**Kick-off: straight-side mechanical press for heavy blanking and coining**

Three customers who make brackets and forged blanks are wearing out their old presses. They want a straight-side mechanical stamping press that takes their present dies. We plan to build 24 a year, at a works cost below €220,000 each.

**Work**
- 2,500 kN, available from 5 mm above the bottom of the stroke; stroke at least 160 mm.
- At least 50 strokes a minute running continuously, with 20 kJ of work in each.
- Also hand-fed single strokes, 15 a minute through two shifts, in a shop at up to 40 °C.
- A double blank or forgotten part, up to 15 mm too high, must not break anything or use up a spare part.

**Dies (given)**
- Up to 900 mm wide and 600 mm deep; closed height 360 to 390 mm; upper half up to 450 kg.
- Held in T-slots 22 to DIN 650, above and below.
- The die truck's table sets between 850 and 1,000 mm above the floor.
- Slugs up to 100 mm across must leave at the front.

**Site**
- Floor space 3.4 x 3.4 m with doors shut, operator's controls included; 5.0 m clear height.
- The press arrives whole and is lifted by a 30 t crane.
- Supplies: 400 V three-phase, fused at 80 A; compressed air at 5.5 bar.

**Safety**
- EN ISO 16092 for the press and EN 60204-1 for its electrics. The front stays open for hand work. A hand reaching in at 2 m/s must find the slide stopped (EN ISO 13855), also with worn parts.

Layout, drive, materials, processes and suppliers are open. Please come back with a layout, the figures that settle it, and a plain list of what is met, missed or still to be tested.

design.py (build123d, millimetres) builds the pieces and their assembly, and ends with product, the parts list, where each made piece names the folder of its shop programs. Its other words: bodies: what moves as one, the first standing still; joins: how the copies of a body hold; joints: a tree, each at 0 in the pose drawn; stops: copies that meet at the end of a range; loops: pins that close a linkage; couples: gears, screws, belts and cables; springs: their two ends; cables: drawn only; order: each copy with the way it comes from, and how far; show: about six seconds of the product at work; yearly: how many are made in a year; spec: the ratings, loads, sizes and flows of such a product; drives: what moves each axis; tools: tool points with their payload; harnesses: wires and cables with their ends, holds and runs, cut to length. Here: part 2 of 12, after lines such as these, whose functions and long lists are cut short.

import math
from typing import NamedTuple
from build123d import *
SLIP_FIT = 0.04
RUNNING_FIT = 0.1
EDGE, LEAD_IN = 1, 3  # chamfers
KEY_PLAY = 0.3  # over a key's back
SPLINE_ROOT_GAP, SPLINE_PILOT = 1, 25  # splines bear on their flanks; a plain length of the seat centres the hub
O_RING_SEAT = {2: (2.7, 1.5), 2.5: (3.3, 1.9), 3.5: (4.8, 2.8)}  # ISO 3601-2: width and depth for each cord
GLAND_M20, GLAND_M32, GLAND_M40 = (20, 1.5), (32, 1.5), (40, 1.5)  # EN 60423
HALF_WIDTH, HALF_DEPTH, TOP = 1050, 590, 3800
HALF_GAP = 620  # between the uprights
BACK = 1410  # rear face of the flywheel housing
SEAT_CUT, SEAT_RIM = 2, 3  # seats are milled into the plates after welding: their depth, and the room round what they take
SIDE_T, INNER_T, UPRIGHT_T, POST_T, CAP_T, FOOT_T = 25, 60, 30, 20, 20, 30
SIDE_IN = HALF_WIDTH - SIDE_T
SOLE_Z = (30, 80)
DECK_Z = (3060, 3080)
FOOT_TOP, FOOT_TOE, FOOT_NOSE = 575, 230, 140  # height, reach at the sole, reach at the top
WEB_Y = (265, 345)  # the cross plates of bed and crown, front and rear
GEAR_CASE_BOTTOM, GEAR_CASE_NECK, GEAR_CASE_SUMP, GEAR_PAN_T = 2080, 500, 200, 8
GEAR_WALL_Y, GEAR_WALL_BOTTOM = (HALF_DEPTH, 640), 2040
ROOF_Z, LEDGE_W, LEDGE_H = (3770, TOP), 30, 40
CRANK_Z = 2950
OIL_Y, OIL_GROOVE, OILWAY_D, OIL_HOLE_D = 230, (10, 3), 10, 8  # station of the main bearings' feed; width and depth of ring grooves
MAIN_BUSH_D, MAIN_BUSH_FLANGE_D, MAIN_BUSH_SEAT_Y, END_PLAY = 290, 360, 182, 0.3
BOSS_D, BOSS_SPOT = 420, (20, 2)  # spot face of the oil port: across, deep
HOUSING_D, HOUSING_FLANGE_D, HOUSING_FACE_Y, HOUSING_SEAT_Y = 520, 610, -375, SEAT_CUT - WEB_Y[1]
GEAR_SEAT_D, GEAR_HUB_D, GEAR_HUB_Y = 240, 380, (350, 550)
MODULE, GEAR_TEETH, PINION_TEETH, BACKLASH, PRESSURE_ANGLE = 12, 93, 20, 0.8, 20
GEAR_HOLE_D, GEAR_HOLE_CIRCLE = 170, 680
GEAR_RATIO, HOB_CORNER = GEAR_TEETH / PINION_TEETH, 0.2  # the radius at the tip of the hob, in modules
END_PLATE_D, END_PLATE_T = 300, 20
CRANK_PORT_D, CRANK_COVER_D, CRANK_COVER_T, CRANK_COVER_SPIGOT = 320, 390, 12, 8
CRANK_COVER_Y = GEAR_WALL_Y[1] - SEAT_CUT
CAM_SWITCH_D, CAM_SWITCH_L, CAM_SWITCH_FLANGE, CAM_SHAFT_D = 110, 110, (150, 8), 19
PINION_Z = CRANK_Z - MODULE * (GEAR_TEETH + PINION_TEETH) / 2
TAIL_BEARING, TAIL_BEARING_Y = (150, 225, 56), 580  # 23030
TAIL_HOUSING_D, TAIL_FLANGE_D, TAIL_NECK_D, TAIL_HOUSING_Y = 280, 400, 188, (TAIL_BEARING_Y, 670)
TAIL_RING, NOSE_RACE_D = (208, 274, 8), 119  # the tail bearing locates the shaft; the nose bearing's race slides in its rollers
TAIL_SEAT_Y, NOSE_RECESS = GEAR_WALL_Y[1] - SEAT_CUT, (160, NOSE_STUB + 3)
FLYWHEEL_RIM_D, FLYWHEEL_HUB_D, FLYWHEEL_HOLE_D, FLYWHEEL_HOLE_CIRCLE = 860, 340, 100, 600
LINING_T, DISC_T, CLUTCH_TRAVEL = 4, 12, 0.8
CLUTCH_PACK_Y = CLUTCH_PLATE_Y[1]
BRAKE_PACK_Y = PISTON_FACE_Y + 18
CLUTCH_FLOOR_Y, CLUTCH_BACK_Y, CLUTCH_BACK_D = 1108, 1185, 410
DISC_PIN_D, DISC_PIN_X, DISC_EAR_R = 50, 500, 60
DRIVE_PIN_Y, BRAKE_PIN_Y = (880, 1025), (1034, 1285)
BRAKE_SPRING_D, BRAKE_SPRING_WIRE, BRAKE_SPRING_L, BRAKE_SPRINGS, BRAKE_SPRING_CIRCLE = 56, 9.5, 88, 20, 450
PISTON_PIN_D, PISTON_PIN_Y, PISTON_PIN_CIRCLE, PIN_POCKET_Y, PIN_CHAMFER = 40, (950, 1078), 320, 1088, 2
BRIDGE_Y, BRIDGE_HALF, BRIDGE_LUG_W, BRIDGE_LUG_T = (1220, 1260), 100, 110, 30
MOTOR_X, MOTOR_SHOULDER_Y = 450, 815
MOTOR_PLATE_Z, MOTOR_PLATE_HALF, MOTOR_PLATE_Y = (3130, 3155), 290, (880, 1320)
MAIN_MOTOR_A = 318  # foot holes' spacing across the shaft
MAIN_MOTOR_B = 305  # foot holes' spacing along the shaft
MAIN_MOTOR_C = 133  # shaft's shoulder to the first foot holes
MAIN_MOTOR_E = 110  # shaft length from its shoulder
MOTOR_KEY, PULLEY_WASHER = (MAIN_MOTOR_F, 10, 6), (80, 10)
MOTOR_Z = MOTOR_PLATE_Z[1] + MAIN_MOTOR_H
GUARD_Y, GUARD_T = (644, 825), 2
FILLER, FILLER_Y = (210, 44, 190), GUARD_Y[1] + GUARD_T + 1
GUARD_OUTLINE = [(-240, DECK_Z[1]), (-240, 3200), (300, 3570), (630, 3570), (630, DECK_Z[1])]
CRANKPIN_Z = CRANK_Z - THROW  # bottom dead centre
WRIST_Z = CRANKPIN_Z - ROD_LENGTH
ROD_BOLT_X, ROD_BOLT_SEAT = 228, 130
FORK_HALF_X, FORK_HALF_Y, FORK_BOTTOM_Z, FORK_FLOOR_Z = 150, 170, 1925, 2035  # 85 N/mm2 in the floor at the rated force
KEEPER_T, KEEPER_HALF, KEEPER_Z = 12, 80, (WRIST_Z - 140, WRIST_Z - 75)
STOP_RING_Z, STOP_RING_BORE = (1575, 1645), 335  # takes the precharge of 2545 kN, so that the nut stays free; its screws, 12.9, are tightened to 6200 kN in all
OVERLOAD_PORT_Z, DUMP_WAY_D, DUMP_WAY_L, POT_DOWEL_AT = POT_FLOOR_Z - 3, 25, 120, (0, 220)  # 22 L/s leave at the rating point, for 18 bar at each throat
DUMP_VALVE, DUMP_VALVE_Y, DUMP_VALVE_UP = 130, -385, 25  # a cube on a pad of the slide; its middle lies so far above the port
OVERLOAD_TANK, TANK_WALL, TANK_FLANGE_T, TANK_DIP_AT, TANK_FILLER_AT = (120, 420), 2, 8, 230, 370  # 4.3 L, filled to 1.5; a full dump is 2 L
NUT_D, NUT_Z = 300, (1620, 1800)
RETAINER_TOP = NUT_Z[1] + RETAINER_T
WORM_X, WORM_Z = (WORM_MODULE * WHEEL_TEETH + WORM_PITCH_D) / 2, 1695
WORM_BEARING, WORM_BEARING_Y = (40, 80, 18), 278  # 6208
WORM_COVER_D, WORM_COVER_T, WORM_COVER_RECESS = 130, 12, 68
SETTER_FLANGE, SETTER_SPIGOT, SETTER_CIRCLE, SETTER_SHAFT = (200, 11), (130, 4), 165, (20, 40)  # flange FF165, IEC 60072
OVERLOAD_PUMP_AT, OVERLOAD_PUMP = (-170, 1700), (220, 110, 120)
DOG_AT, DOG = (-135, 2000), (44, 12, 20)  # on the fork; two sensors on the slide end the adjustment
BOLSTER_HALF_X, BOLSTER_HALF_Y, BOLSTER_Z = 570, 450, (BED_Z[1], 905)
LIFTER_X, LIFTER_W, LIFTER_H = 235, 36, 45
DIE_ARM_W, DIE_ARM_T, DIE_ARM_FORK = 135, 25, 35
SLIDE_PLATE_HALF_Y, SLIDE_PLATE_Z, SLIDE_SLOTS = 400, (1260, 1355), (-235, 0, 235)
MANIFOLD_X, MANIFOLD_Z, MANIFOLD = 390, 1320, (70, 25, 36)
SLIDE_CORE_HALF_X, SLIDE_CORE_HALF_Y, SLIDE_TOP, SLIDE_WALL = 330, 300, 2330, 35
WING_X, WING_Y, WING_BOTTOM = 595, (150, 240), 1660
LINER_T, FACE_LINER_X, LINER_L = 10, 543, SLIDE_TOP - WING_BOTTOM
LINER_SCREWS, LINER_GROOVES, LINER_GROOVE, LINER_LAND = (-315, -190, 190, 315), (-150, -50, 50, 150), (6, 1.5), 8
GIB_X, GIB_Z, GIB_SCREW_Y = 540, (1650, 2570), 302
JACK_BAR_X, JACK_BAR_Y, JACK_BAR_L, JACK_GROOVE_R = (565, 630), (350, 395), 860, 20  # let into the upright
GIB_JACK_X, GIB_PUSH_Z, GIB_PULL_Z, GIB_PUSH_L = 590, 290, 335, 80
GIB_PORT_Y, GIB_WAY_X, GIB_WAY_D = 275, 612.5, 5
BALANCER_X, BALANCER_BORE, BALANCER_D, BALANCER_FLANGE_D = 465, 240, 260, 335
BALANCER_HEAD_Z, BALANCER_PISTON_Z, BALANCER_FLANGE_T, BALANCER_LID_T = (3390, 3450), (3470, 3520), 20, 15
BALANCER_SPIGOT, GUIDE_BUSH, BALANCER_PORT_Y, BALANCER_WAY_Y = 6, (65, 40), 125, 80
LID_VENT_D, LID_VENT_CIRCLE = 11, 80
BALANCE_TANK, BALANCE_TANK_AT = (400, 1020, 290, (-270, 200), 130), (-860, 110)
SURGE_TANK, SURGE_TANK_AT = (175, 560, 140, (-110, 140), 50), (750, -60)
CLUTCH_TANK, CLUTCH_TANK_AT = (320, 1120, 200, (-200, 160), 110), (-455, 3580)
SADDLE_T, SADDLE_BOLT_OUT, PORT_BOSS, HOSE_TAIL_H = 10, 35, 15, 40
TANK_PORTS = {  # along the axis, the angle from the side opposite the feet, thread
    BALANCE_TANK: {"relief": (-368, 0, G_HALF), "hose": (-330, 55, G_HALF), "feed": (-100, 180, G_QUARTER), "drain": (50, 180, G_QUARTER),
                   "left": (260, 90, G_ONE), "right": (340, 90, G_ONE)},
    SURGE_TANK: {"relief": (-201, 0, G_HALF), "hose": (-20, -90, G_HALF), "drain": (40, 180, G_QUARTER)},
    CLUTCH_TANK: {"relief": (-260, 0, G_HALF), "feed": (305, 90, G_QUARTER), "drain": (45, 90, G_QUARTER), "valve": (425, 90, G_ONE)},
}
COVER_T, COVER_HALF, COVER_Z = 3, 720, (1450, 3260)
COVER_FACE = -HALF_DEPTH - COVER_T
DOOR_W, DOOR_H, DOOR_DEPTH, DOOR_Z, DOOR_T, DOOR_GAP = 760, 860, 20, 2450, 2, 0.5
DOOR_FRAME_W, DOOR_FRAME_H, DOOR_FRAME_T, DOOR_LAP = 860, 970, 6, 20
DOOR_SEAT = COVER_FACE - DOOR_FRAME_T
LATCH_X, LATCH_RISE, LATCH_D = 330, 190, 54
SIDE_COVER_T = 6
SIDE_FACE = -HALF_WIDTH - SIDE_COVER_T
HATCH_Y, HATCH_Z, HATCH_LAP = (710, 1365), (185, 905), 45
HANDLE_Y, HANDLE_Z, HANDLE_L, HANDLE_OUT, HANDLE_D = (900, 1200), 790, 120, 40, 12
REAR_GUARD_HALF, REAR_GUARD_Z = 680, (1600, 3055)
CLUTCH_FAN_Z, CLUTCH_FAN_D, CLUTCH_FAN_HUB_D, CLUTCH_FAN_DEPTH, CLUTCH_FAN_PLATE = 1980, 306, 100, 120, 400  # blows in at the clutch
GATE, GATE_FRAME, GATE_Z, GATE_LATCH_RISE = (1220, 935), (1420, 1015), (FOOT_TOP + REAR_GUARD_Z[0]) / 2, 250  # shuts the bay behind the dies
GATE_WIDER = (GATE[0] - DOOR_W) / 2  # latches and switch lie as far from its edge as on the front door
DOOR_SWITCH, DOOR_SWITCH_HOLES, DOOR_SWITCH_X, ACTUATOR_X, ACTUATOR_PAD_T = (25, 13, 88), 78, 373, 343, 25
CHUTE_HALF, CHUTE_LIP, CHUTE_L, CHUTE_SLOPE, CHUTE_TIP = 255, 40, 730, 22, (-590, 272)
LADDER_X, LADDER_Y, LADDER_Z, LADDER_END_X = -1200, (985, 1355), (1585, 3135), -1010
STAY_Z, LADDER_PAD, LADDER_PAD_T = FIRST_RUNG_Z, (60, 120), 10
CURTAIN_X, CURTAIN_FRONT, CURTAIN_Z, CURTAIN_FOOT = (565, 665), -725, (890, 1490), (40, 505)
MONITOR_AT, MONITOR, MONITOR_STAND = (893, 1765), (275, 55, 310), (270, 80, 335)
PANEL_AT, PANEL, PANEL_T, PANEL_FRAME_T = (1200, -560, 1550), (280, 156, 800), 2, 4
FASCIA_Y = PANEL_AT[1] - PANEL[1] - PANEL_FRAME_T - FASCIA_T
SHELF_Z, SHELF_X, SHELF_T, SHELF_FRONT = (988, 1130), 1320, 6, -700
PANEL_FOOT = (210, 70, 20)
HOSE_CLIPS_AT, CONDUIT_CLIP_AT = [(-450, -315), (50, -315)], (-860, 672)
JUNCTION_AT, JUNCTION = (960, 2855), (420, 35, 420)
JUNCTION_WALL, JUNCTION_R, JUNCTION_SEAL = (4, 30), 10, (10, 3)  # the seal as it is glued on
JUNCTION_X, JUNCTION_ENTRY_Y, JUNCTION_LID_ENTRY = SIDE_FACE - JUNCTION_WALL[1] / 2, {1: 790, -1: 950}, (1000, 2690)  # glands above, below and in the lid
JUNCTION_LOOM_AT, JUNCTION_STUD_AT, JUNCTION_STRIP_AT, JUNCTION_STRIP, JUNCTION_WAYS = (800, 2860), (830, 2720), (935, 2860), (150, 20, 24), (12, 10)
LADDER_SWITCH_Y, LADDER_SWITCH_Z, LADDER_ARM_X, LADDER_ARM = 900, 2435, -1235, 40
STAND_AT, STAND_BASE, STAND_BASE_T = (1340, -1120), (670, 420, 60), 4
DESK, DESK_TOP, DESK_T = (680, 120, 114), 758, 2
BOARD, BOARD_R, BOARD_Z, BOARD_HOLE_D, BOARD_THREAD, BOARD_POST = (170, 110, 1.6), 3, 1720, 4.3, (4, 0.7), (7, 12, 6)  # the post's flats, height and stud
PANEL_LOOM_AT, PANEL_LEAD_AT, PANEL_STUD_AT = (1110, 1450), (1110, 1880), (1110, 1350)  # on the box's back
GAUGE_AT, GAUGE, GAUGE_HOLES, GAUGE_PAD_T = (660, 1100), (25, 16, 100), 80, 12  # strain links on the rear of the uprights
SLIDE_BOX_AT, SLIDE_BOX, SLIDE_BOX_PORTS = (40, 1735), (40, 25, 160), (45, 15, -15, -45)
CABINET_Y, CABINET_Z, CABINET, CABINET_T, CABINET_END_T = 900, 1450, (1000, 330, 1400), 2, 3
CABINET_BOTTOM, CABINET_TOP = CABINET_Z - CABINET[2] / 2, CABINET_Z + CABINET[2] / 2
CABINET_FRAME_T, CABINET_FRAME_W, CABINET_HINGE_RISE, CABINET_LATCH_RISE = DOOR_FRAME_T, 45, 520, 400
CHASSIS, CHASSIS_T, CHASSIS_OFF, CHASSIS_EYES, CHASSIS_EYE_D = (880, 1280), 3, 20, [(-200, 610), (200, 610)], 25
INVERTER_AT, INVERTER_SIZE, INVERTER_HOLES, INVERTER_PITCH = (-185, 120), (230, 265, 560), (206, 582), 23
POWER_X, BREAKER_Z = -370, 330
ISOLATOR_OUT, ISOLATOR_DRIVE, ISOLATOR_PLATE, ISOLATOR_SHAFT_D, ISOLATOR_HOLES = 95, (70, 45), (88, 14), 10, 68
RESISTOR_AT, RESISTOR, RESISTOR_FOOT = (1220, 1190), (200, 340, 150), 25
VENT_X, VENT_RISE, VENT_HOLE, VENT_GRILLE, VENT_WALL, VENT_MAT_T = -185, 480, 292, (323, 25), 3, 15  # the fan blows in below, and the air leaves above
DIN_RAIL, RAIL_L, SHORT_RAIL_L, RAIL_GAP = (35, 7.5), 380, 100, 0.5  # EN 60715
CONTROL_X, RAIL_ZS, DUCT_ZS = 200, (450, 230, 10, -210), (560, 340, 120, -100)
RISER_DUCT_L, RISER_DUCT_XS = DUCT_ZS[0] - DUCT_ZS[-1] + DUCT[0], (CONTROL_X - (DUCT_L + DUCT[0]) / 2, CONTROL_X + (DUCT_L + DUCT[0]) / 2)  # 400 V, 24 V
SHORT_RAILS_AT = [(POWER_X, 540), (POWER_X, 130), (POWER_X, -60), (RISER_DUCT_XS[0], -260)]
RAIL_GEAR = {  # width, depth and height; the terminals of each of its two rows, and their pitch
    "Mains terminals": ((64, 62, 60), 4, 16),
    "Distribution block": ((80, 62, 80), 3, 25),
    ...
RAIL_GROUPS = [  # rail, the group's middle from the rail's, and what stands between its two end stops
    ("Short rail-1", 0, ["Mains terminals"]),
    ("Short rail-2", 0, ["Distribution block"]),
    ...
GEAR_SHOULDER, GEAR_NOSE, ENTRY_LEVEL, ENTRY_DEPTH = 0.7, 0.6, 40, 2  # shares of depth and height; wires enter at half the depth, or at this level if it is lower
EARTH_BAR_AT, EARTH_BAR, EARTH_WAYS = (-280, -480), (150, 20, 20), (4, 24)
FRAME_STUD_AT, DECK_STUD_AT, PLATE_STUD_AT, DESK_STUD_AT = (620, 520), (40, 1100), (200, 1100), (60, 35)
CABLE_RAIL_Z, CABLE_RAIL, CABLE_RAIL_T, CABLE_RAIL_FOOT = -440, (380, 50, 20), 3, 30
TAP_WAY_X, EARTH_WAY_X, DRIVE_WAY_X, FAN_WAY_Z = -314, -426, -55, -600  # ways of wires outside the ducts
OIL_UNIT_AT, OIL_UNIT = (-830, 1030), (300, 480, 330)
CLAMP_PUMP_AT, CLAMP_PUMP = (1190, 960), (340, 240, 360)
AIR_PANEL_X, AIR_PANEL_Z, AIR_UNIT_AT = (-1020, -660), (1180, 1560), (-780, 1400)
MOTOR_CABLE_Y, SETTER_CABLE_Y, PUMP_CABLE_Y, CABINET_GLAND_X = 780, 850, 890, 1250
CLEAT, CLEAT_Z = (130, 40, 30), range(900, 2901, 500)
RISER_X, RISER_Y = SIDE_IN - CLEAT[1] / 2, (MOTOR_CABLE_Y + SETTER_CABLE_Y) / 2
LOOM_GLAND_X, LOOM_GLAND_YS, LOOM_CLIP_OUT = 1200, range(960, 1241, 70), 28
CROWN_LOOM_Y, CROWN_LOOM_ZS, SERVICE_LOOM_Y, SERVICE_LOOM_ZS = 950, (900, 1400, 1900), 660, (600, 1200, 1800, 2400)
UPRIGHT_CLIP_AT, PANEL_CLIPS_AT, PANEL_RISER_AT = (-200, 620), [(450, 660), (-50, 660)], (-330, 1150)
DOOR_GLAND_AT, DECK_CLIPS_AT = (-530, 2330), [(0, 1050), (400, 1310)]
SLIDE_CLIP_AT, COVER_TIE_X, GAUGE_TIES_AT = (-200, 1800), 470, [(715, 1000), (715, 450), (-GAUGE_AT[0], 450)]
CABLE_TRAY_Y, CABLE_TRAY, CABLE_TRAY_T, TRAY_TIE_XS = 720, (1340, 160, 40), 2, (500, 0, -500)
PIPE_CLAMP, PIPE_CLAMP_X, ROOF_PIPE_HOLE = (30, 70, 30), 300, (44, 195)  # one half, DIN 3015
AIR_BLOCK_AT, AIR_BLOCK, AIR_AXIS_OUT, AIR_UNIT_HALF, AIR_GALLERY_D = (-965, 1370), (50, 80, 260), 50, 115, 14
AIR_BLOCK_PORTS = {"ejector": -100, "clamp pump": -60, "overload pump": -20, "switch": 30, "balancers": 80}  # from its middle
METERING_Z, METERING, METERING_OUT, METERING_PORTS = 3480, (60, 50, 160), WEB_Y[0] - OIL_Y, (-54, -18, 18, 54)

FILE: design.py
OIL_OUTLET, OIL_RETURN = (90, 0), (90, -180)  # on the oil unit's lid
PUMP_PORTS = {"bolster clamps": (110, -130), "lifters": (50, -130), "slide clamps": (110, -40), "second slide clamps": (50, -40)}  # on the clamp pump's valve block
PUMP_AIR_INLET = (-105, -80)
TRAY_X, TRAY_HALF, TRAY_Z, TRAY_LIP, TRAY_T = 537, 480, (1605, 1645), 18, 2  # the slide plate stays under them at the top of the stroke, also after a trip
GUTTER_Y, GUTTER_Z, GUTTER_T, GUTTER_LUG, GUTTER_DRAIN_X = (450, 550), (1520, 1580), 3, 40, -500
DRAIN_BOSS_D, DRAIN_BOSS_H, STANDPIPE_D, STANDPIPE_HOLE, STANDPIPE_X, OIL_LEVEL = 45, 32, 34, 34.5, -165, 2200  # the pinion and its lowest rollers dip in the oil
PAN_PIPE_L = 410
SPOUT_D, SPOUT_WALL, SPOUT_BEND, SPOUT_THREAD, SPOUT_IN = 25, 3, 50, (25, 1.5), 15  # together they drain 2 L/min at 150 cSt; 1.2 come down
SPOUT_X, SPOUT_Z, SPOUT_DROP = 578, 1810, 110
CROWN_CLIP_X, POST_CLIP_X, TIE_CLIP_Z, BED_CLIP_ZS = 300, -700, 520, (690, 635)


# ======== Features ========
# Across an axis, places are (y, z) for "x", (x, z) for "y" and (x, y) for "z".

CUT = Mode.SUBTRACT
WAY = {"+x": (1, 0, 0), "-x": (-1, 0, 0), "+y": (0, 1, 0), "-y": (0, -1, 0), "+z": (0, 0, 1), "-z": (0, 0, -1)}


def both(half):
    return (-half, half)


def about(middle, size):
    return (middle - size / 2, middle + size / 2)


def flipped(span):
    return (-span[1], -span[0])


def grid(us, vs):
    return [(u, v) for u in us for v in vs]


def circle_of(count, diameter, centre=(0, 0), start=0):
    turns = [math.radians(start + 360 * k / count) for k in range(count)]
    return [(centre[0] + diameter / 2 * math.cos(a), centre[1] + diameter / 2 * math.sin(a)) for a in turns]


def across(axis, station):
    return {"x": Plane.YZ.offset(station), "y": Plane.XZ.offset(-station), "z": Plane.XY.offset(station)}[axis]


def facing(way, station, places):
    """Locations on a face, each with its z axis pointing that way."""
    return [Plane(across(way[1], station).from_local_coords(p), x_dir=(0, 1, 0) if way[1] == "x" else (1, 0, 0), z_dir=WAY[way]).location for p in places]


def outline(corners):
    """A closed sketch through corners (u, v) or (u, v, radius)."""
    with BuildSketch() as sketch:
        Polygon(*[c[:2] for c in corners], align=None)
        for corner in corners:
            if len(corner) > 2 and corner[2]:
                fillet(sketch.vertices().sort_by_distance((*corner[:2], 0))[0], corner[2])
    return sketch.sketch


def oblong(us, vs, radius=0):
    return outline([(us[0], vs[0], radius), (us[1], vs[0], radius), (us[1], vs[1], radius), (us[0], vs[1], radius)])


def hexagon(flats):
    return outline(circle_of(6, flats / math.cos(math.pi / 6)))


def folded(line, thickness, radius=None):
    """The section of bent sheet: one face follows the line, and the metal lies to its left."""
    radius = radius or thickness
    points = [Vector(p) for p in line]
    runs = [(b - a).normalized() for a, b in zip(points, points[1:])]
    face, back = [], []
    for point, before, after in zip(points, [runs[0], *runs], [*runs, runs[-1]]):
        inner = point + Vector(0, 0, 1).cross(before + after) * (thickness / (1 + before.dot(after)))
        turn = before.cross(after).Z
        radii = (0, 0) if abs(turn) < 1e-6 else (radius + thickness, radius) if turn > 0 else (radius, radius + thickness)
        face.append((point.X, point.Y, radii[0]))
        back.append((inner.X, inner.Y, radii[1]))
    return outline(face + back[::-1])


def prism(axis, span, sketch, mode=Mode.ADD):
    extrude(across(axis, min(span)) * sketch, amount=abs(span[1] - span[0]), dir=WAY["+" + axis], mode=mode)


def block(xs, ys, zs, mode=Mode.ADD):
    with Locations((sum(xs) / 2, sum(ys) / 2, sum(zs) / 2)):
        Box(*(abs(b - a) for a, b in (xs, ys, zs)), mode=mode)


def boss(axis, span, diameter, places=((0, 0),), mode=Mode.ADD):
    with Locations(*facing("+" + axis, sum(span) / 2, places)):
        Cylinder(diameter / 2, abs(span[1] - span[0]), mode=mode)


def bore(axis, span, diameter, places=((0, 0),)):
    boss(axis, span, diameter, places, CUT)


def turned(axis, steps, mode=Mode.ADD, height=0):
    """A body of revolution about y or z, from corners (diameter, station) or (diameter, station, radius); the y axis may lie at a height."""
    half = outline([(s[0] / 2, *s[1:]) for s in steps])
    revolve(Pos(0, 0, height) * half if axis == "y" else Plane.XZ * half, Axis((0, 0, height), WAY["+" + axis]), mode=mode)


def ring_groove(axis, middle, diameter, size, inside=False):
    """A groove (width, depth) round a shaft or in a bore of that diameter."""
    out = 1 if inside else -1
    (first, last), mouth, floor = about(middle, size[0]), diameter - out, diameter + 2 * out * size[1]
    turned(axis, [(mouth, first), (floor, first), (floor, last), (mouth, last)], CUT)


def slot(us, vs):
    """A sketch with two round ends that fills these spans."""
    width, height = abs(us[1] - us[0]), abs(vs[1] - vs[0])
    with BuildSketch() as sketch:
        with Locations((sum(us) / 2, sum(vs) / 2)):
            SlotOverall(max(width, height), min(width, height), rotation=90 * (height > width))
    return sketch.sketch


def cored(axis, span, sketch, radius):
    """A cast pocket, open at the span's end, with a fillet round its floor."""
    with BuildPart(mode=Mode.PRIVATE) as core:
        prism(axis, span, sketch)
        fillet(core.edges().group_by(Axis((0, 0, 0), WAY["+" + axis]))[0 if span[0] < span[1] else -1], radius)
    add(core.part, mode=CUT)


def tray(width, length, depth, thickness):
    """Sheet that lies on z = 0 with its four edges folded up."""
    for axis, here, along in (("y", width, length), ("x", length, width)):
        section = folded([(-here / 2, depth), (-here / 2, 0), (here / 2, 0), (here / 2, depth)], thickness)
        prism(axis, both(along / 2 - 2 * thickness), section)


def wire_entries(places, count, pitch):
    """The square mouths of a row of cage terminals about each place, along its x axis."""
    mouth = min(0.6 * pitch, 10)
    with Locations(*places), GridLocations(pitch, 1, count, 1):
        Box(mouth, mouth, 2 * ENTRY_DEPTH, mode=CUT)


def keyway(shaft_d, key, span, side=1, hub=False, mode=CUT):
    """The room of a parallel key along y, above the axis or below it; in a hub it has play over the key's back."""
    width, height, depth = key
    floor = shaft_d / 2 - depth
    block(both(width / 2), span, (side * floor, side * (floor + height + KEY_PLAY * hub)), mode)


def round_about(count, corners, start=0):
    """The same corners (u, v) or (u, v, radius) at even steps about the origin."""
    turns = [math.radians(start + 360 * k / count) for k in range(count)]
    return [[(u * math.cos(a) - v * math.sin(a), u * math.sin(a) + v * math.cos(a), *radius) for u, v, *radius in corners] for a in turns]


def between_ribs(count, rib, diameters, *radius):
    """The corners of the gap that lies about the u axis between two of count ribs or teeth with parallel sides."""
    half = math.pi / count
    side = [(d / 2, d / 2 * math.tan(half) - rib / 2 / math.cos(half), *radius) for d in diameters]
    return [(u, -v, *more) for u, v, *more in side] + side[::-1]


def spline_gaps(shaft_d, spline):
    count, root_d, width = spline
    return round_about(count, between_ribs(count, width, (root_d - 2 * SPLINE_ROOT_GAP, shaft_d + 2)), 180 / count)


def spline_grooves(shaft_d, spline):
    count, root_d, width = spline
    floor, mouth, half = shaft_d / 2 + KEY_PLAY, root_d / 2 - 2 * SPLINE_ROOT_GAP, (width + SLIP_FIT) / 2
    return round_about(count, [(mouth, -half), (floor, -half), (floor, half), (mouth, half)])


def spline_span(hub_span):
    return (hub_span[0] + SPLINE_PILOT - LEAD_IN, hub_span[1])


def splined_seat(shaft_d, spline, span):
    """Cuts the splines into the end of a shaft along y, for a hub over that span."""
    for gap in spline_gaps(shaft_d, spline):
        prism("y", spline_span(span), outline(gap), CUT)


def splined_bore(shaft_d, spline, span):
    bore("y", span, spline[1])
    bore("y", (span[0], span[0] + SPLINE_PILOT), shaft_d)
    for groove in spline_grooves(shaft_d, spline):
        prism("y", span, outline(groove), CUT)


def involute_teeth(module, teeth, backlash, first=0):
    """An involute wheel, 2.25 modules deep, with the root curve that a hob leaves; the middle of a tooth lies at the angle first."""
    pitch, angle, corner = module * teeth / 2, math.radians(PRESSURE_ANGLE), HOB_CORNER * module
    base, root, tip, sunk = pitch * math.cos(angle), pitch - 1.25 * module, pitch + module, 1.25 * module - corner
    half = (math.pi * module - backlash) / 4
    curve, flank = [], []  # radius, and angle from the tooth's middle
    for lean in (k / 7 * (math.pi / 2 - angle) for k in range(8)):
        side, up = sunk * math.tan(lean) + corner * math.sin(lean), pitch - sunk - corner * math.cos(lean)
        rolled = half + corner / math.cos(angle) + sunk * (math.tan(angle) + math.tan(lean))
        curve.append((math.hypot(side, up), rolled / pitch - math.atan2(side, up)))
    for radius in (curve[-1][0] + (tip - curve[-1][0]) * (k / 5) ** 1.5 for k in range(1, 6)):
        roll = math.acos(base / radius)
        flank.append((radius, half / pitch + math.tan(angle) - angle - math.tan(roll) + roll))

    def polar(radius, turn):
        return Vector(radius * math.cos(turn), radius * math.sin(turn))

    edges, step, land, foot = [], 2 * math.pi / teeth, flank[-1][1], curve[0][1]
    for middle in (math.radians(first) + k * step for k in range(teeth)):
        edges += [Edge.make_spline([polar(r, middle + side * turn) for r, turn in line]) for side in both(1) for line in (curve, curve[-1:] + flank)]
        edges.append(Edge.make_three_point_arc(*[polar(tip, middle + turn) for turn in (-land, 0, land)]))
        edges.append(Edge.make_three_point_arc(*[polar(root, middle + turn) for turn in (foot, step / 2, step - foot)]))
    return Face(Wire(edges))


# ======== Axes and seats ========

HERE = Location()
HALF_TURN = Rot(0, 0, 180)
OPEN_FRONT, OPEN_BACK, OPEN_DOWN = Rot(90, 0, 0), Rot(-90, 0, 0), Rot(180, 0, 0)  # ways to set a folded tray
CRANK, PINION = Pos(0, 0, CRANK_Z), Pos(0, 0, PINION_Z)
CRANKPIN, WRIST, WORM = Pos(0, 0, CRANKPIN_Z), Pos(0, 0, WRIST_Z), Pos(WORM_X, 0, WORM_Z)
MOTOR = Pos(MOTOR_X, MOTOR_SHOULDER_Y, MOTOR_Z)
GEAR_HOLES, FLYWHEEL_HOLES = circle_of(6, GEAR_HOLE_CIRCLE, start=30), circle_of(4, FLYWHEEL_HOLE_CIRCLE, start=45)
PISTON_PINS, SPRING_POCKETS = circle_of(6, PISTON_PIN_CIRCLE, start=30), circle_of(BRAKE_SPRINGS, BRAKE_SPRING_CIRCLE)
MOTOR_HOLES = grid(about(MOTOR_X, MAIN_MOTOR_A), about(MOTOR_SHOULDER_Y + MAIN_MOTOR_C + MAIN_MOTOR_B / 2, MAIN_MOTOR_B))
BALANCERS, LID_VENTS = [Pos(x, 0, 0) for x in both(BALANCER_X)], circle_of(8, LID_VENT_CIRCLE)
STAND = Pos(*STAND_AT, 0)
DESK_SEAT = STAND * Pos(0, 0, DESK_TOP)
DESK_FLOOR = DESK_SEAT * Pos(0, 0, -DESK[2])
PANEL_SEAT = Pos(*PANEL_AT)
PANEL_FOOT_SEAT = Pos(PANEL_AT[0], PANEL_AT[1] - 80, SHELF_Z[1] + PANEL_FOOT[2] / 2)
FASCIA = Pos(PANEL_AT[0], FASCIA_Y, PANEL_AT[2])
CHUTE = Pos(0, *CHUTE_TIP) * Rot(CHUTE_SLOPE, 0, 0)


# A unit on a wall has its back on y = 0 and its front toward -y.
def on_front(place, y=-HALF_DEPTH):
    return Pos(place[0], y, place[1])


def on_left(place, x=SIDE_FACE):
    return Pos(x, *place) * Rot(0, 0, -90)


def on_right(place, x=HALF_WIDTH):
    return Pos(x, *place) * Rot(0, 0, 90)


def within(seats, places):
    return [seat * place for seat in (seats if isinstance(seats, list) else [seats]) for place in places]


def on_chassis(places):
    return [CHASSIS_SEAT * Pos(x, 0, z) for x, z in places]


CABINET_SEAT = on_right((CABINET_Y, CABINET_Z))
CHASSIS_SEAT = CABINET_SEAT * Pos(0, -CABINET_T - CHASSIS_OFF - CHASSIS_T, 0)
CABINET_DOOR_W, CABINET_DOOR_H = (CABINET[k] - 2 * (CABINET_FRAME_W - DOOR_LAP) for k in (0, 2))
CABINET_LATCH_X = CABINET_DOOR_W / 2 - (DOOR_W / 2 - LATCH_X)
FRONT_DOOR = on_front((0, DOOR_Z), DOOR_SEAT)
CABINET_DOOR = CABINET_SEAT * Pos(0, -CABINET[1] - CABINET_FRAME_T, 0)
INVERTER, BREAKER, EARTH_BAR_SEAT, CABLE_RAIL_SEAT = on_chassis([INVERTER_AT, (POWER_X, BREAKER_Z), EARTH_BAR_AT, (CONTROL_X, CABLE_RAIL_Z)])
RAILS, SHORT_RAILS, DUCTS = on_chassis(grid([CONTROL_X], RAIL_ZS)), on_chassis(SHORT_RAILS_AT), on_chassis(grid([CONTROL_X], DUCT_ZS))
RISER_DUCTS = within(on_chassis(grid(RISER_DUCT_XS, [sum(DUCT_ZS) / len(DUCT_ZS)])), [Rot(0, 90, 0)])
CHASSIS_X = CHASSIS_SEAT.position.X
ISOLATOR_SEAT, RESISTOR_SEAT = on_front((CHASSIS_X + ISOLATOR_OUT, CABINET_Z + BREAKER_Z), CABINET_Y - CABINET[0] / 2), Pos(*RESISTOR_AT, CABINET_TOP)
FAN_SEAT, OUTLET_SEAT = (CABINET_DOOR * Pos(VENT_X, -DOOR_DEPTH - DOOR_GAP, z) for z in both(VENT_RISE))
DOOR_INSIDE_X, SHELL_INSIDE_Y = FAN_SEAT.position.X - DOOR_T, ISOLATOR_SEAT.position.Y + CABINET_T
PANEL_BACK_Y = PANEL_AT[1] - PANEL_T
BOARD_SEAT = Pos(PANEL_AT[0], PANEL_BACK_Y - BOARD_POST[1], BOARD_Z) * OPEN_FRONT
JUNCTION_SEAT, JUNCTION_STRIP_SEAT = on_left(JUNCTION_AT), on_left(JUNCTION_STRIP_AT) * Rot(0, 90, 0)
GAUGES = [Pos(side * GAUGE_AT[0], HALF_DEPTH + GAUGE_PAD_T, GAUGE_AT[1]) * turn for side, turn in ((1, HALF_TURN), (-1, OPEN_DOWN))]
SLIDE_BOX_SEAT, CABLE_TRAY_SEAT = on_front(SLIDE_BOX_AT, -SLIDE_CORE_HALF_Y), Pos(0, CABLE_TRAY_Y, SOLE_Z[1])
CLEATS = [on_left((RISER_Y, z), SIDE_IN) for z in CLEAT_Z]
HOSE_CLIPS, CONDUIT_CLIPS = facing("+z", TOP, HOSE_CLIPS_AT), facing("-y", -HALF_DEPTH, [CONDUIT_CLIP_AT])
OVERLOAD_SEAT = on_front(OVERLOAD_PUMP_AT, -SLIDE_CORE_HALF_Y)
DUMP_VALVE_SEAT = on_front((0, OVERLOAD_PORT_Z + DUMP_VALVE_UP), DUMP_VALVE_Y)
DUMP_OUTLET, DUMP_CHARGE_PORT = facing("-x", -DUMP_VALVE / 2, [(-DUMP_VALVE / 2, 0)])[0], Pos(0, -DUMP_VALVE / 2 - 30, DUMP_VALVE / 2)  # on the valve
OVERLOAD_TANK_SEAT, TANK_DIP_PORT = DUMP_VALVE_SEAT * on_left((-DUMP_VALVE / 2, 0), -DUMP_VALVE / 2), Pos(0, -TANK_DIP_AT, OVERLOAD_TANK[0] / 2 + PORT_BOSS)
AIR_UNIT_SEAT = on_front(AIR_UNIT_AT, BACK - POST_T - COVER_T)
CLAMP_PUMP_SEAT = on_left(CLAMP_PUMP_AT, SIDE_IN)
MONITOR_SEAT = on_front(MONITOR_AT, -HALF_DEPTH - MONITOR_STAND[1])
MONITOR_FRAME_SEAT, PANEL_FRAME_SEAT = MONITOR_SEAT * Pos(0, PANEL_FRAME_T, 0), PANEL_SEAT * Pos(0, -PANEL[1], 0)
CURTAIN_MIDDLE = sum(CURTAIN_Z) / 2
CURTAINS = [Pos(0, 0, CURTAIN_MIDDLE), Pos(0, 0, CURTAIN_MIDDLE) * Rot(0, 180, 0)]
GIB_MIDDLE, LINER_MIDDLE = sum(GIB_Z) / 2, (WING_BOTTOM + SLIDE_TOP) / 2
CORNERS = [HERE, Rot(0, 180, 0), Rot(180, 0, 0), HALF_TURN]  # rear right, rear left, front right, front left
GIBS, LINERS = within(Pos(0, 0, GIB_MIDDLE), CORNERS), within(Pos(0, 0, LINER_MIDDLE), CORNERS)
BALANCE_TANK_SEAT, SURGE_TANK_SEAT = Pos(*BALANCE_TANK_AT, TOP), Pos(*SURGE_TANK_AT, TOP)
CLUTCH_TANK_SEAT = Plane((CLUTCH_TANK_AT[0], GEAR_WALL_Y[1], CLUTCH_TANK_AT[1]), x_dir=(0, 0, -1), z_dir=(0, 1, 0)).location
DIE_ARMS = [on_front((x, sum(BOLSTER_Z) / 2), -BOLSTER_HALF_Y) for x in both(LIFTER_X)]
MANIFOLDS = within([HERE, HALF_TURN], [on_front((x, MANIFOLD_Z), -SLIDE_PLATE_HALF_Y) for x in both(MANIFOLD_X)])
LADDER_PADS = [on_left((y, STAY_Z), -HALF_WIDTH) for y in LADDER_Y] + [on_left((LADDER_SWITCH_Y, LADDER_SWITCH_Z))]
LADDER_FEET = [Pos(LADDER_END_X, y, DECK_Z[1]) for y in LADDER_Y]
LADDER_SWITCH = on_left((LADDER_SWITCH_Y, LADDER_SWITCH_Z), LADDER_ARM_X)
CHUTE_CLEAT = on_front((0, CHUTE_TIP[1] + (-WEB_Y[1] - CHUTE_TIP[0]) * math.tan(math.radians(CHUTE_SLOPE))), -WEB_Y[1])
RETAINER_SEAT, REAR_TIE_SEAT = Pos(0, 0, NUT_Z[1]), Pos(0, BACK - POST_T / 2, (SOLE_Z[0] + FOOT_TOP) / 2)
MAIN_BOSS_SEAT, CRANK_COVER_SEAT = CRANK * Pos(0, MAIN_BUSH_SEAT_Y, 0), CRANK * Pos(0, CRANK_COVER_Y, 0)
UPRIGHT_REAR_SEAT, LEDGES = Pos(0, HALF_DEPTH - UPRIGHT_T / 2, 0), [Pos(0, y, ROOF_Z[0]) for y in (LEDGE_W / 2 - WEB_Y[0], HALF_DEPTH - LEDGE_W / 2)]
SCREEN_STRIPS = [Pos(x, 0, 0) for x in both(HALF_GAP - COVER_T / 2)]
DOOR_FRAME_SEAT = on_front((0, DOOR_Z), COVER_FACE)
DOOR_SWITCH_SEAT = DOOR_FRAME_SEAT * Pos(DOOR_SWITCH_X, 0, 0) * HALF_TURN
ACTUATOR_SEAT = FRONT_DOOR * Pos(ACTUATOR_X, DOOR_T - DOOR_DEPTH - DOOR_GAP + ACTUATOR_PAD_T, 0) * HALF_TURN
GATE_FRAME_SEAT = Pos(0, BACK, GATE_Z) * HALF_TURN
CLUTCH_FAN_SEAT = Pos(0, BACK + COVER_T, CLUTCH_FAN_Z) * HALF_TURN
REAR_GATE = GATE_FRAME_SEAT * Pos(0, -DOOR_FRAME_T, 0)
GATE_SWITCH_SEAT = GATE_FRAME_SEAT * Pos(DOOR_SWITCH_X + GATE_WIDER, 0, 0) * HALF_TURN
GATE_ACTUATOR_SEAT = REAR_GATE * Pos(GATE_WIDER, 0, 0) * FRONT_DOOR.inverse() * ACTUATOR_SEAT
FRICTION_DISCS = [PINION * Pos(0, CLUTCH_PACK_Y + LINING_T, 0) * Rot(0, 90, 0), PINION * Pos(0, BRAKE_PACK_Y + LINING_T, 0)]
BRAKE_PINS = [PINION * Pos(x, 0, 0) for x in both(DISC_PIN_X)]
JACK_GROOVES = [(ys, about(GIB_MIDDLE, JACK_BAR_L + 2 * JACK_GROOVE_R + 2 * SEAT_RIM)) for wide in [about(sum(JACK_BAR_Y) / 2, JACK_BAR_Y[1] - JACK_BAR_Y[0] + RUNNING_FIT)]
                for ys in (wide, flipped(wide))]
DOG_SEAT = on_left(DOG_AT, -FORK_HALF_X)
WIPERS = facing("+z", SLIDE_TOP, grid(both((FACE_LINER_X + WING_X + LINER_T) / 2), both((sum(WING_Y) + LINER_T) / 2)))
OIL_UNIT_SEAT = Pos(*OIL_UNIT_AT, SOLE_Z[1])
AIR_BLOCK_SEAT, METERING_SEAT = on_front(AIR_BLOCK_AT, BACK - POST_T - COVER_T), on_front((0, METERING_Z), WEB_Y[0])
TANK_SEATS = {BALANCE_TANK: BALANCE_TANK_SEAT, SURGE_TANK: SURGE_TANK_SEAT, CLUTCH_TANK: CLUTCH_TANK_SEAT}
SIDES = [HERE, HALF_TURN]
GUTTER_MIDDLE = sum(GUTTER_Y) / 2
STANDPIPE, DRAIN_BOSS = Pos(STANDPIPE_X, GUTTER_MIDDLE, GEAR_CASE_BOTTOM), Pos(GUTTER_DRAIN_X, GUTTER_MIDDLE, GUTTER_Z[0])
SUMP_BOSS = Pos(-STANDPIPE_X, GUTTER_MIDDLE, GEAR_CASE_BOTTOM)  # empties the gear case into the gutter


def spot(place, x=0, y=0, z=0):
    return tuple((place * Pos(x, y, z)).position)


def port_seat(tank, port):
    """The face of a receiver's port, on the receiver."""
    (diameter, _, height, _, _), (y, angle, _) = tank, TANK_PORTS[tank][port]
    return Pos(0, y, height) * Rot(0, angle, 0) * Pos(0, 0, diameter / 2 + PORT_BOSS)


def tank_ports(*names):
    return [seat * port_seat(tank, name) for name in names for tank, seat in TANK_SEATS.items() if name in TANK_PORTS[tank]]


def aimed(places, way):
    """The same places, turned about their z axes until x points that way."""
    return [Plane(place.position, x_dir=WAY[way], z_dir=place.z_axis.direction).location for place in places]


def air_block_ports(*names):
    return within(AIR_BLOCK_SEAT, facing("-y", -AIR_BLOCK[1], [(0, AIR_BLOCK_PORTS[name]) for name in names]))


def metering_ports(way, heights):
    return within(METERING_SEAT, facing(way, WAY[way][0] * METERING[0] / 2, grid([-METERING_OUT], heights)))


BALANCER_PORTS = aimed(within(BALANCERS, facing("+y", BALANCER_PORT_Y, [(0, sum(BALANCER_HEAD_Z) / 2)])), "+z")
TANK_ELBOWS = aimed(tank_ports("left", "right"), "-z")
PIPE_CLAMPS = [Pos(x, TANK_ELBOWS[1].position.Y, TOP + PIPE_CLAMP[2]) for x in both(PIPE_CLAMP_X)]
BUSH_PORTS = facing("+z", CRANK_Z + BOSS_D / 2 - BOSS_SPOT[1], grid([0], both(OIL_Y)))
GIB_PORTS = within(GIBS, facing("-x", GIB_X, [(GIB_PORT_Y, 0)]))
# rear gib, front gib and gear on the right; rear gib, front gib and front bush on the left; rear bush below
METERING_OUTLETS = (metering_ports("+x", METERING_PORTS[:3]) + metering_ports("-x", METERING_PORTS[:3])
                    + within(METERING_SEAT, facing("-z", -METERING[2] / 2, [(0, -METERING_OUT)])))
METERING_INLET = metering_ports("-x", METERING_PORTS[3:])[0]
OIL_CLIPS = aimed(facing("-y", WEB_Y[0], grid(both(CROWN_CLIP_X)[::-1], (3200, 2480))) + facing("+y", -WEB_Y[0], grid(both(CROWN_CLIP_X)[::-1], (3250, 2650))), "-z")
AIR_CLIPS = (aimed(facing("-y", BACK - POST_T, [(AIR_BLOCK_AT[0], 1900), (AIR_BLOCK_AT[0], 2500), (POST_CLIP_X, 900)]), "+z")
             + facing("-y", BACK - POST_T, grid((-450, 0, 450), [TIE_CLIP_Z])))
CLAMP_CLIPS = facing("+y", HALF_DEPTH, [(x, z) for z in BED_CLIP_ZS for x in (150, 500)])
# up the right and the left wall of the rear bay; inside the right and the left upright; along the outside to the panel
LOOM_CLIPS = (aimed(facing("-x", SIDE_IN, grid([CROWN_LOOM_Y], CROWN_LOOM_ZS)) + facing("+x", -SIDE_IN, grid([SERVICE_LOOM_Y], SERVICE_LOOM_ZS)), "+z")
              + facing("-x", SIDE_IN, [UPRIGHT_CLIP_AT]) + facing("+x", -SIDE_IN, [UPRIGHT_CLIP_AT])
              + facing("+x", HALF_WIDTH, PANEL_CLIPS_AT) + aimed(facing("+x", HALF_WIDTH, [PANEL_RISER_AT]), "+z"))
DECK_CLIPS = aimed(facing("-z", DECK_Z[0], DECK_CLIPS_AT[:1]), "+y") + facing("-z", DECK_Z[0], DECK_CLIPS_AT[1:])
SLIDE_CLIP = facing("-y", -SLIDE_CORE_HALF_Y, [SLIDE_CLIP_AT])[0] * HALF_TURN


class Entry(NamedTuple):
    """Glands that a lock nut holds in a sheet."""
    gland: str
    thread: tuple
    wall: str
    thickness: float
    places: list


def floor_entry(gland, size, x, ys):
    return Entry(gland, size, "Cabinet floor", CABINET_END_T, facing("-z", CABINET_BOTTOM, grid([x], ys)))


def roof_entry(gland, size, along, height):
    return Entry(gland, size, "Cabinet roof", CABINET_END_T, facing("+z", CABINET_TOP, [(CHASSIS_X + height, CABINET_Y + along)]))


def junction_entry(way, side):
    place = facing(way, JUNCTION_AT[1] + side * JUNCTION[2] / 2, [(JUNCTION_X, JUNCTION_ENTRY_Y[side])])
    return Entry("Junction gland", GLAND_M20, "Junction wall", JUNCTION_WALL[0], aimed(place, "+y"))


def entry_level(name):
    return min(ENTRY_LEVEL, RAIL_GEAR[name][0][1] / 2)

ENTRIES = [
    floor_entry("Motor cable gland", GLAND_M40, CABINET_GLAND_X, [MOTOR_CABLE_Y]),
    floor_entry("Setter cable gland", GLAND_M20, CABINET_GLAND_X, [SETTER_CABLE_Y]),
    floor_entry("Lead gland", GLAND_M20, CABINET_GLAND_X, [PUMP_CABLE_Y, FRAME_STUD_AT[0]]),
    floor_entry("Loom gland", GLAND_M32, LOOM_GLAND_X, LOOM_GLAND_YS),
    roof_entry("Motor cable gland", GLAND_M40, POWER_X, entry_level("Mains terminals")),
    roof_entry("Control cable gland", GLAND_M20, DRIVE_WAY_X, ENTRY_LEVEL),
    Entry("Loom gland", GLAND_M32, "Panel box", PANEL_T, facing("+y", PANEL_AT[1], [PANEL_LOOM_AT])),
    Entry("Sensor gland", GLAND_M20, "Panel box", PANEL_T, facing("+y", PANEL_AT[1], [PANEL_LEAD_AT])),
    Entry("Loom gland", GLAND_M32, "Side cover", SIDE_COVER_T, facing("+x", -HALF_WIDTH, [JUNCTION_LOOM_AT])),
    junction_entry("+z", 1),
    junction_entry("-z", -1),
    Entry("Junction gland", GLAND_M20, "Junction lid", COVER_T, facing("-x", SIDE_FACE - JUNCTION[1], [JUNCTION_LID_ENTRY])),
]


def entries(gland):
    return [place for entry in ENTRIES if entry.gland == gland for place in entry.places]


def entry_nuts(size):
    return [place * Pos(0, 0, -entry.thickness) * OPEN_DOWN for entry in ENTRIES if entry.thread == size for place in entry.places]


def gland_holes(wall, seat=HERE):
    for entry in (entry for entry in ENTRIES if entry.wall == wall):
        with Locations(*within(seat.inverse(), entry.places)):
            bore("z", (-entry.thickness, 0), entry.thread[0] + 0.5)


def railed():
    """Name, rail and place of all that stands on the cabinet's rails."""
    for rail, middle, devices in RAIL_GROUPS:
        kind, _, number = rail.rpartition("-")
        names = ["End stop", *devices, "End stop"]
        widths = [RAIL_GEAR[name][0][0] + RAIL_GAP for name in names]
        for k, name in enumerate(names):
            along = middle - sum(widths) / 2 + sum(widths[:k]) + widths[k] / 2
            yield name, rail, (SHORT_RAILS if kind == "Short rail" else RAILS)[int(number) - 1] * Pos(along, 0, 0)


O_RINGS = {  # bore and cord, and the mouths of the recesses in which they seal a flat joint
    "Tail housing O-ring": ((TAIL_HOUSING_D, 3.5), facing("+y", TAIL_SEAT_Y, [(0, PINION_Z)])),
    "Crank cover O-ring": ((CRANK_PORT_D, 3.5), facing("+y", CRANK_COVER_Y, [(0, CRANK_Z)])),
    "Sleeve O-ring": ((TAIL_BEARING[0], 2.5), facing("-y", TAIL_BEARING_Y + TAIL_BEARING[2], [(0, PINION_Z)])),
    "Worm cover O-ring": ((WORM_BEARING[1], 2.5), facing("+y", SLIDE_CORE_HALF_Y, [(WORM_X, WORM_Z)])),
    "Setter O-ring": ((SETTER_SPIGOT[0], 2.5), facing("-y", -SLIDE_CORE_HALF_Y, [(WORM_X, WORM_Z)])),
    "Manifold O-ring": ((10, 2), within(MANIFOLDS, facing("+y", 0, [(0, 0)]))),
    "Tank O-ring": ((30, 2.5), [DUMP_VALVE_SEAT * DUMP_OUTLET]),
}
PORT_O_RINGS = ("Manifold O-ring", "Tank O-ring")  # these have no spigot, and lie against the recess's wall


def recess_of(name, seat=HERE):
    """Mouths, diameter and depth of an O-ring's recesses in the piece that stands at seat."""
    (bore_d, cord), places = O_RINGS[name]
    width, depth = O_RING_SEAT[cord]
    return within(seat.inverse(), places), bore_d + 2 * (cord if name in PORT_O_RINGS else width), depth


def recessed(*names, seat=HERE):
    for places, diameter, depth in (recess_of(name, seat) for name in names):
        with Locations(*places):
            bore("z", (-depth, 0), diameter)


# ======== Screws ========

class Screws(NamedTuple):
    standard: str
    d: int
    length: int
    places: list  # under each head, z pointing out of the work


SOCKET, HEX, BUTTON = "ISO4762", "ISO4017", "ISO7380"


def saddle_bolts(tank):
    return facing("+z", SADDLE_T, grid(both(tank[4]), [y + SADDLE_BOLT_OUT for y in tank[3]]))


def unit_screws(seats, thickness, places):
    return within(seats, facing("-y", -thickness, places))


SCREWS = {
    "Housing screw": Screws(SOCKET, 20, 60, facing("-y", HOUSING_FACE_Y, circle_of(12, 565, (0, CRANK_Z), 15))),
    "End plate screw": Screws(SOCKET, 20, 60, facing("+y", GEAR_HUB_Y[1] + END_PLATE_T, circle_of(4, 150, (0, CRANK_Z), 45))),
    "Crank cover screw": Screws(SOCKET, 10, 30, facing("+y", CRANK_COVER_Y + CRANK_COVER_T, circle_of(6, 355, (0, CRANK_Z)))),
    "Cam switch screw": Screws(SOCKET, 6, 16, facing("+y", CRANK_COVER_Y + CRANK_COVER_T + CAM_SWITCH_FLANGE[1], circle_of(4, 132, (0, CRANK_Z), 45))),
    "Tail housing screw": Screws(SOCKET, 16, 60, facing("+y", TAIL_HOUSING_Y[1], circle_of(8, 340, (0, PINION_Z), 22.5))),
    "Tail ring screw": Screws(SOCKET, 8, 20, facing("-y", TAIL_BEARING_Y - TAIL_RING[2], circle_of(6, 252, (0, PINION_Z)))),
    "Clutch screw": Screws(SOCKET, 20, 100, facing("+y", CLUTCH_BACK_Y, circle_of(8, 195, (0, PINION_Z), 22.5))),
    "Shaft end screw": Screws(SOCKET, 16, 90, facing("+y", CLUTCH_BACK_Y, circle_of(4, 90, (0, PINION_Z), 45))),
    "Bridge bolt": Screws(HEX, 20, 65, facing("+y", BRIDGE_Y[1], grid(both(SIDE_IN - 65), about(PINION_Z, 120)))),
    "Brake pin screw": Screws(SOCKET, 16, 60, within(BRAKE_PINS, facing("+y", BRAKE_PIN_Y[1], circle_of(4, 128, start=45)))),
    "Motor bolt": Screws(HEX, 16, 70, facing("-z", MOTOR_PLATE_Z[0], MOTOR_HOLES)),
    "Pulley bolt": Screws(HEX, 20, 40, within(MOTOR, facing("-y", -MAIN_MOTOR_E - PULLEY_WASHER[1], [(0, 0)]))),
    "Belt guard screw": Screws(HEX, 8, 16, facing("+z", DECK_Z[1] + GUARD_T, grid((GUARD_OUTLINE[0][0] - 22, GUARD_OUTLINE[-1][0] + 22), (690, 790)))),
    "Filler screw": Screws(HEX, 8, 16, facing("+z", DECK_Z[1] + COVER_T, grid(about(MOTOR_X, 150), [FILLER_Y + 26]))),
    "Rod bolt": Screws(SOCKET, 30, 180, within(CRANKPIN, facing("+z", ROD_BOLT_SEAT, grid(both(ROD_BOLT_X), both(60))))),
    "Keeper bolt": Screws(SOCKET, 16, 60, facing("-y", -FORK_HALF_Y - KEEPER_T, grid(both(50), [KEEPER_Z[0] + 28]))),
    "Retainer screw": Screws(SOCKET, 24, 80, facing("+z", RETAINER_TOP - 25, [place for angle in (*both(20), *both(55)) for place in circle_of(2, 560, start=angle)])),
    "Stop ring screw": Screws(SOCKET, 24, 80, facing("+z", STOP_RING_Z[1] - 25, circle_of(24, 420, start=7.5))),
    "Dump valve screw": Screws(SOCKET, 12, 150, unit_screws(DUMP_VALVE_SEAT, DUMP_VALVE, grid(both(38), both(38)))),
    "Overload tank screw": Screws(SOCKET, 8, 20, unit_screws(OVERLOAD_TANK_SEAT, TANK_FLANGE_T, grid(both(54), both(54)))),
    "Guide key screw": Screws(SOCKET, 16, 60, facing("+z", RETAINER_TOP, grid([0], (-232, -195)))),
    "Setter motor bolt": Screws(HEX, 10, 25, facing("-y", -SLIDE_CORE_HALF_Y - SETTER_FLANGE[1], circle_of(4, SETTER_CIRCLE, (WORM_X, WORM_Z), 45))),
    "Worm cover screw": Screws(SOCKET, 10, 30, facing("+y", SLIDE_CORE_HALF_Y + WORM_COVER_T, circle_of(4, 105, (WORM_X, WORM_Z), 45))),
    "Overload pump screw": Screws(SOCKET, 10, 30, unit_screws(OVERLOAD_SEAT, 12, grid(both(OVERLOAD_PUMP[0] / 2 + 14), both(40)))),
    "Side liner screw": Screws(SOCKET, 6, 16, within(LINERS, facing("+x", WING_X + 3, grid([sum(WING_Y) / 2], LINER_SCREWS)))),
    "Face liner screw": Screws(SOCKET, 6, 16, within(LINERS, facing("+y", WING_Y[1] + 3, grid([(FACE_LINER_X + WING_X) / 2], LINER_SCREWS)))),
    "Gib screw": Screws(SOCKET, 20, 100, within(GIBS, facing("-x", GIB_X + 22, grid([GIB_SCREW_Y], range(-300, 301, 120))))),
    "Jack bar screw": Screws(SOCKET, 16, 90, within(GIBS, facing("-x", JACK_BAR_X[0], grid([sum(JACK_BAR_Y) / 2], range(-375, 376, 250))))),
    "Gib push screw": Screws(HEX, 16, GIB_PUSH_L, within(GIBS, facing("+y", WEB_Y[1] + GIB_PUSH_L, grid([GIB_JACK_X], both(GIB_PUSH_Z))))),
    "Gib pull screw": Screws(SOCKET, 12, 70, within(GIBS, facing("+y", JACK_BAR_Y[1], grid([GIB_JACK_X], both(GIB_PULL_Z))))),
    "Slide plate screw": Screws(SOCKET, 24, 110, facing("-z", SLIDE_PLATE_Z[0] + 27, grid((-450, -120, 120, 450), both(320)))),
    "Bolster screw": Screws(SOCKET, 30, 180, facing("+z", BOLSTER_Z[1] - 35, grid(both(520), both(370)))),
    "Die arm screw": Screws(SOCKET, 12, 45, unit_screws(DIE_ARMS, DIE_ARM_T, grid(both(47), (-20,)))),
    "Die lifter screw": Screws(SOCKET, 8, 55, facing("+z", BOLSTER_Z[1] - 18, grid(both(LIFTER_X), both(420)))),
    "Manifold screw": Screws(SOCKET, 6, 40, unit_screws(MANIFOLDS, MANIFOLD[1], grid(both(24), [0]))),
    "Roof screw": Screws(SOCKET, 12, 45, facing("+z", TOP - 14, grid((-560, -180, 180, 560), (-WEB_Y[0] + LEDGE_W / 2, sum(WEB_Y) / 2, HALF_DEPTH - LEDGE_W / 2)))),
    "Balancer screw": Screws(SOCKET, 16, 60, within(BALANCERS, facing("+z", TOP + BALANCER_FLANGE_T + BALANCER_LID_T, circle_of(6, 300, start=30)))),
    "Balance tank bolt": Screws(HEX, 12, 25, within(BALANCE_TANK_SEAT, saddle_bolts(BALANCE_TANK))),
    "Surge tank bolt": Screws(HEX, 12, 25, within(SURGE_TANK_SEAT, saddle_bolts(SURGE_TANK))),
    "Clutch tank bolt": Screws(HEX, 12, 25, within(CLUTCH_TANK_SEAT, saddle_bolts(CLUTCH_TANK))),
    "Front cover screw": Screws(BUTTON, 10, 20, facing("-y", COVER_FACE, grid(both(688), range(1590, 3211, 270)))),
    "Side cover screw": Screws(BUTTON, 10, 20, facing("-x", SIDE_FACE, grid([480], range(2213, 3040, 165)) + grid([1365], (1830, 2400, 3030)) + [(1050, 1830)])),
    "Hatch screw": Screws(BUTTON, 10, 20, facing("-x", SIDE_FACE, grid((HATCH_Y[0] + 20, HATCH_Y[1] - 20), (HATCH_Z[0] + 20, HATCH_Z[1] - 20)))),
    "Handle screw": Screws(SOCKET, 6, 16, facing("+x", -HALF_WIDTH, grid(HANDLE_Y, about(HANDLE_Z, HANDLE_L)))),
    "Rear guard screw": Screws(BUTTON, 10, 20, facing("+y", BACK + COVER_T, grid(both(REAR_GUARD_HALF - 25), range(1650, 3001, 450)))),
    "Guard lip screw": Screws(BUTTON, 8, 16, facing("-z", GEAR_WALL_BOTTOM - COVER_T, grid((-560, -300, 300, 560), [HALF_DEPTH + 20]))),
    "Clutch fan screw": Screws(BUTTON, 6, 12, unit_screws(CLUTCH_FAN_SEAT, VENT_WALL, grid(both(CLUTCH_FAN_PLATE / 2 - 20), both(CLUTCH_FAN_PLATE / 2 - 20)))),
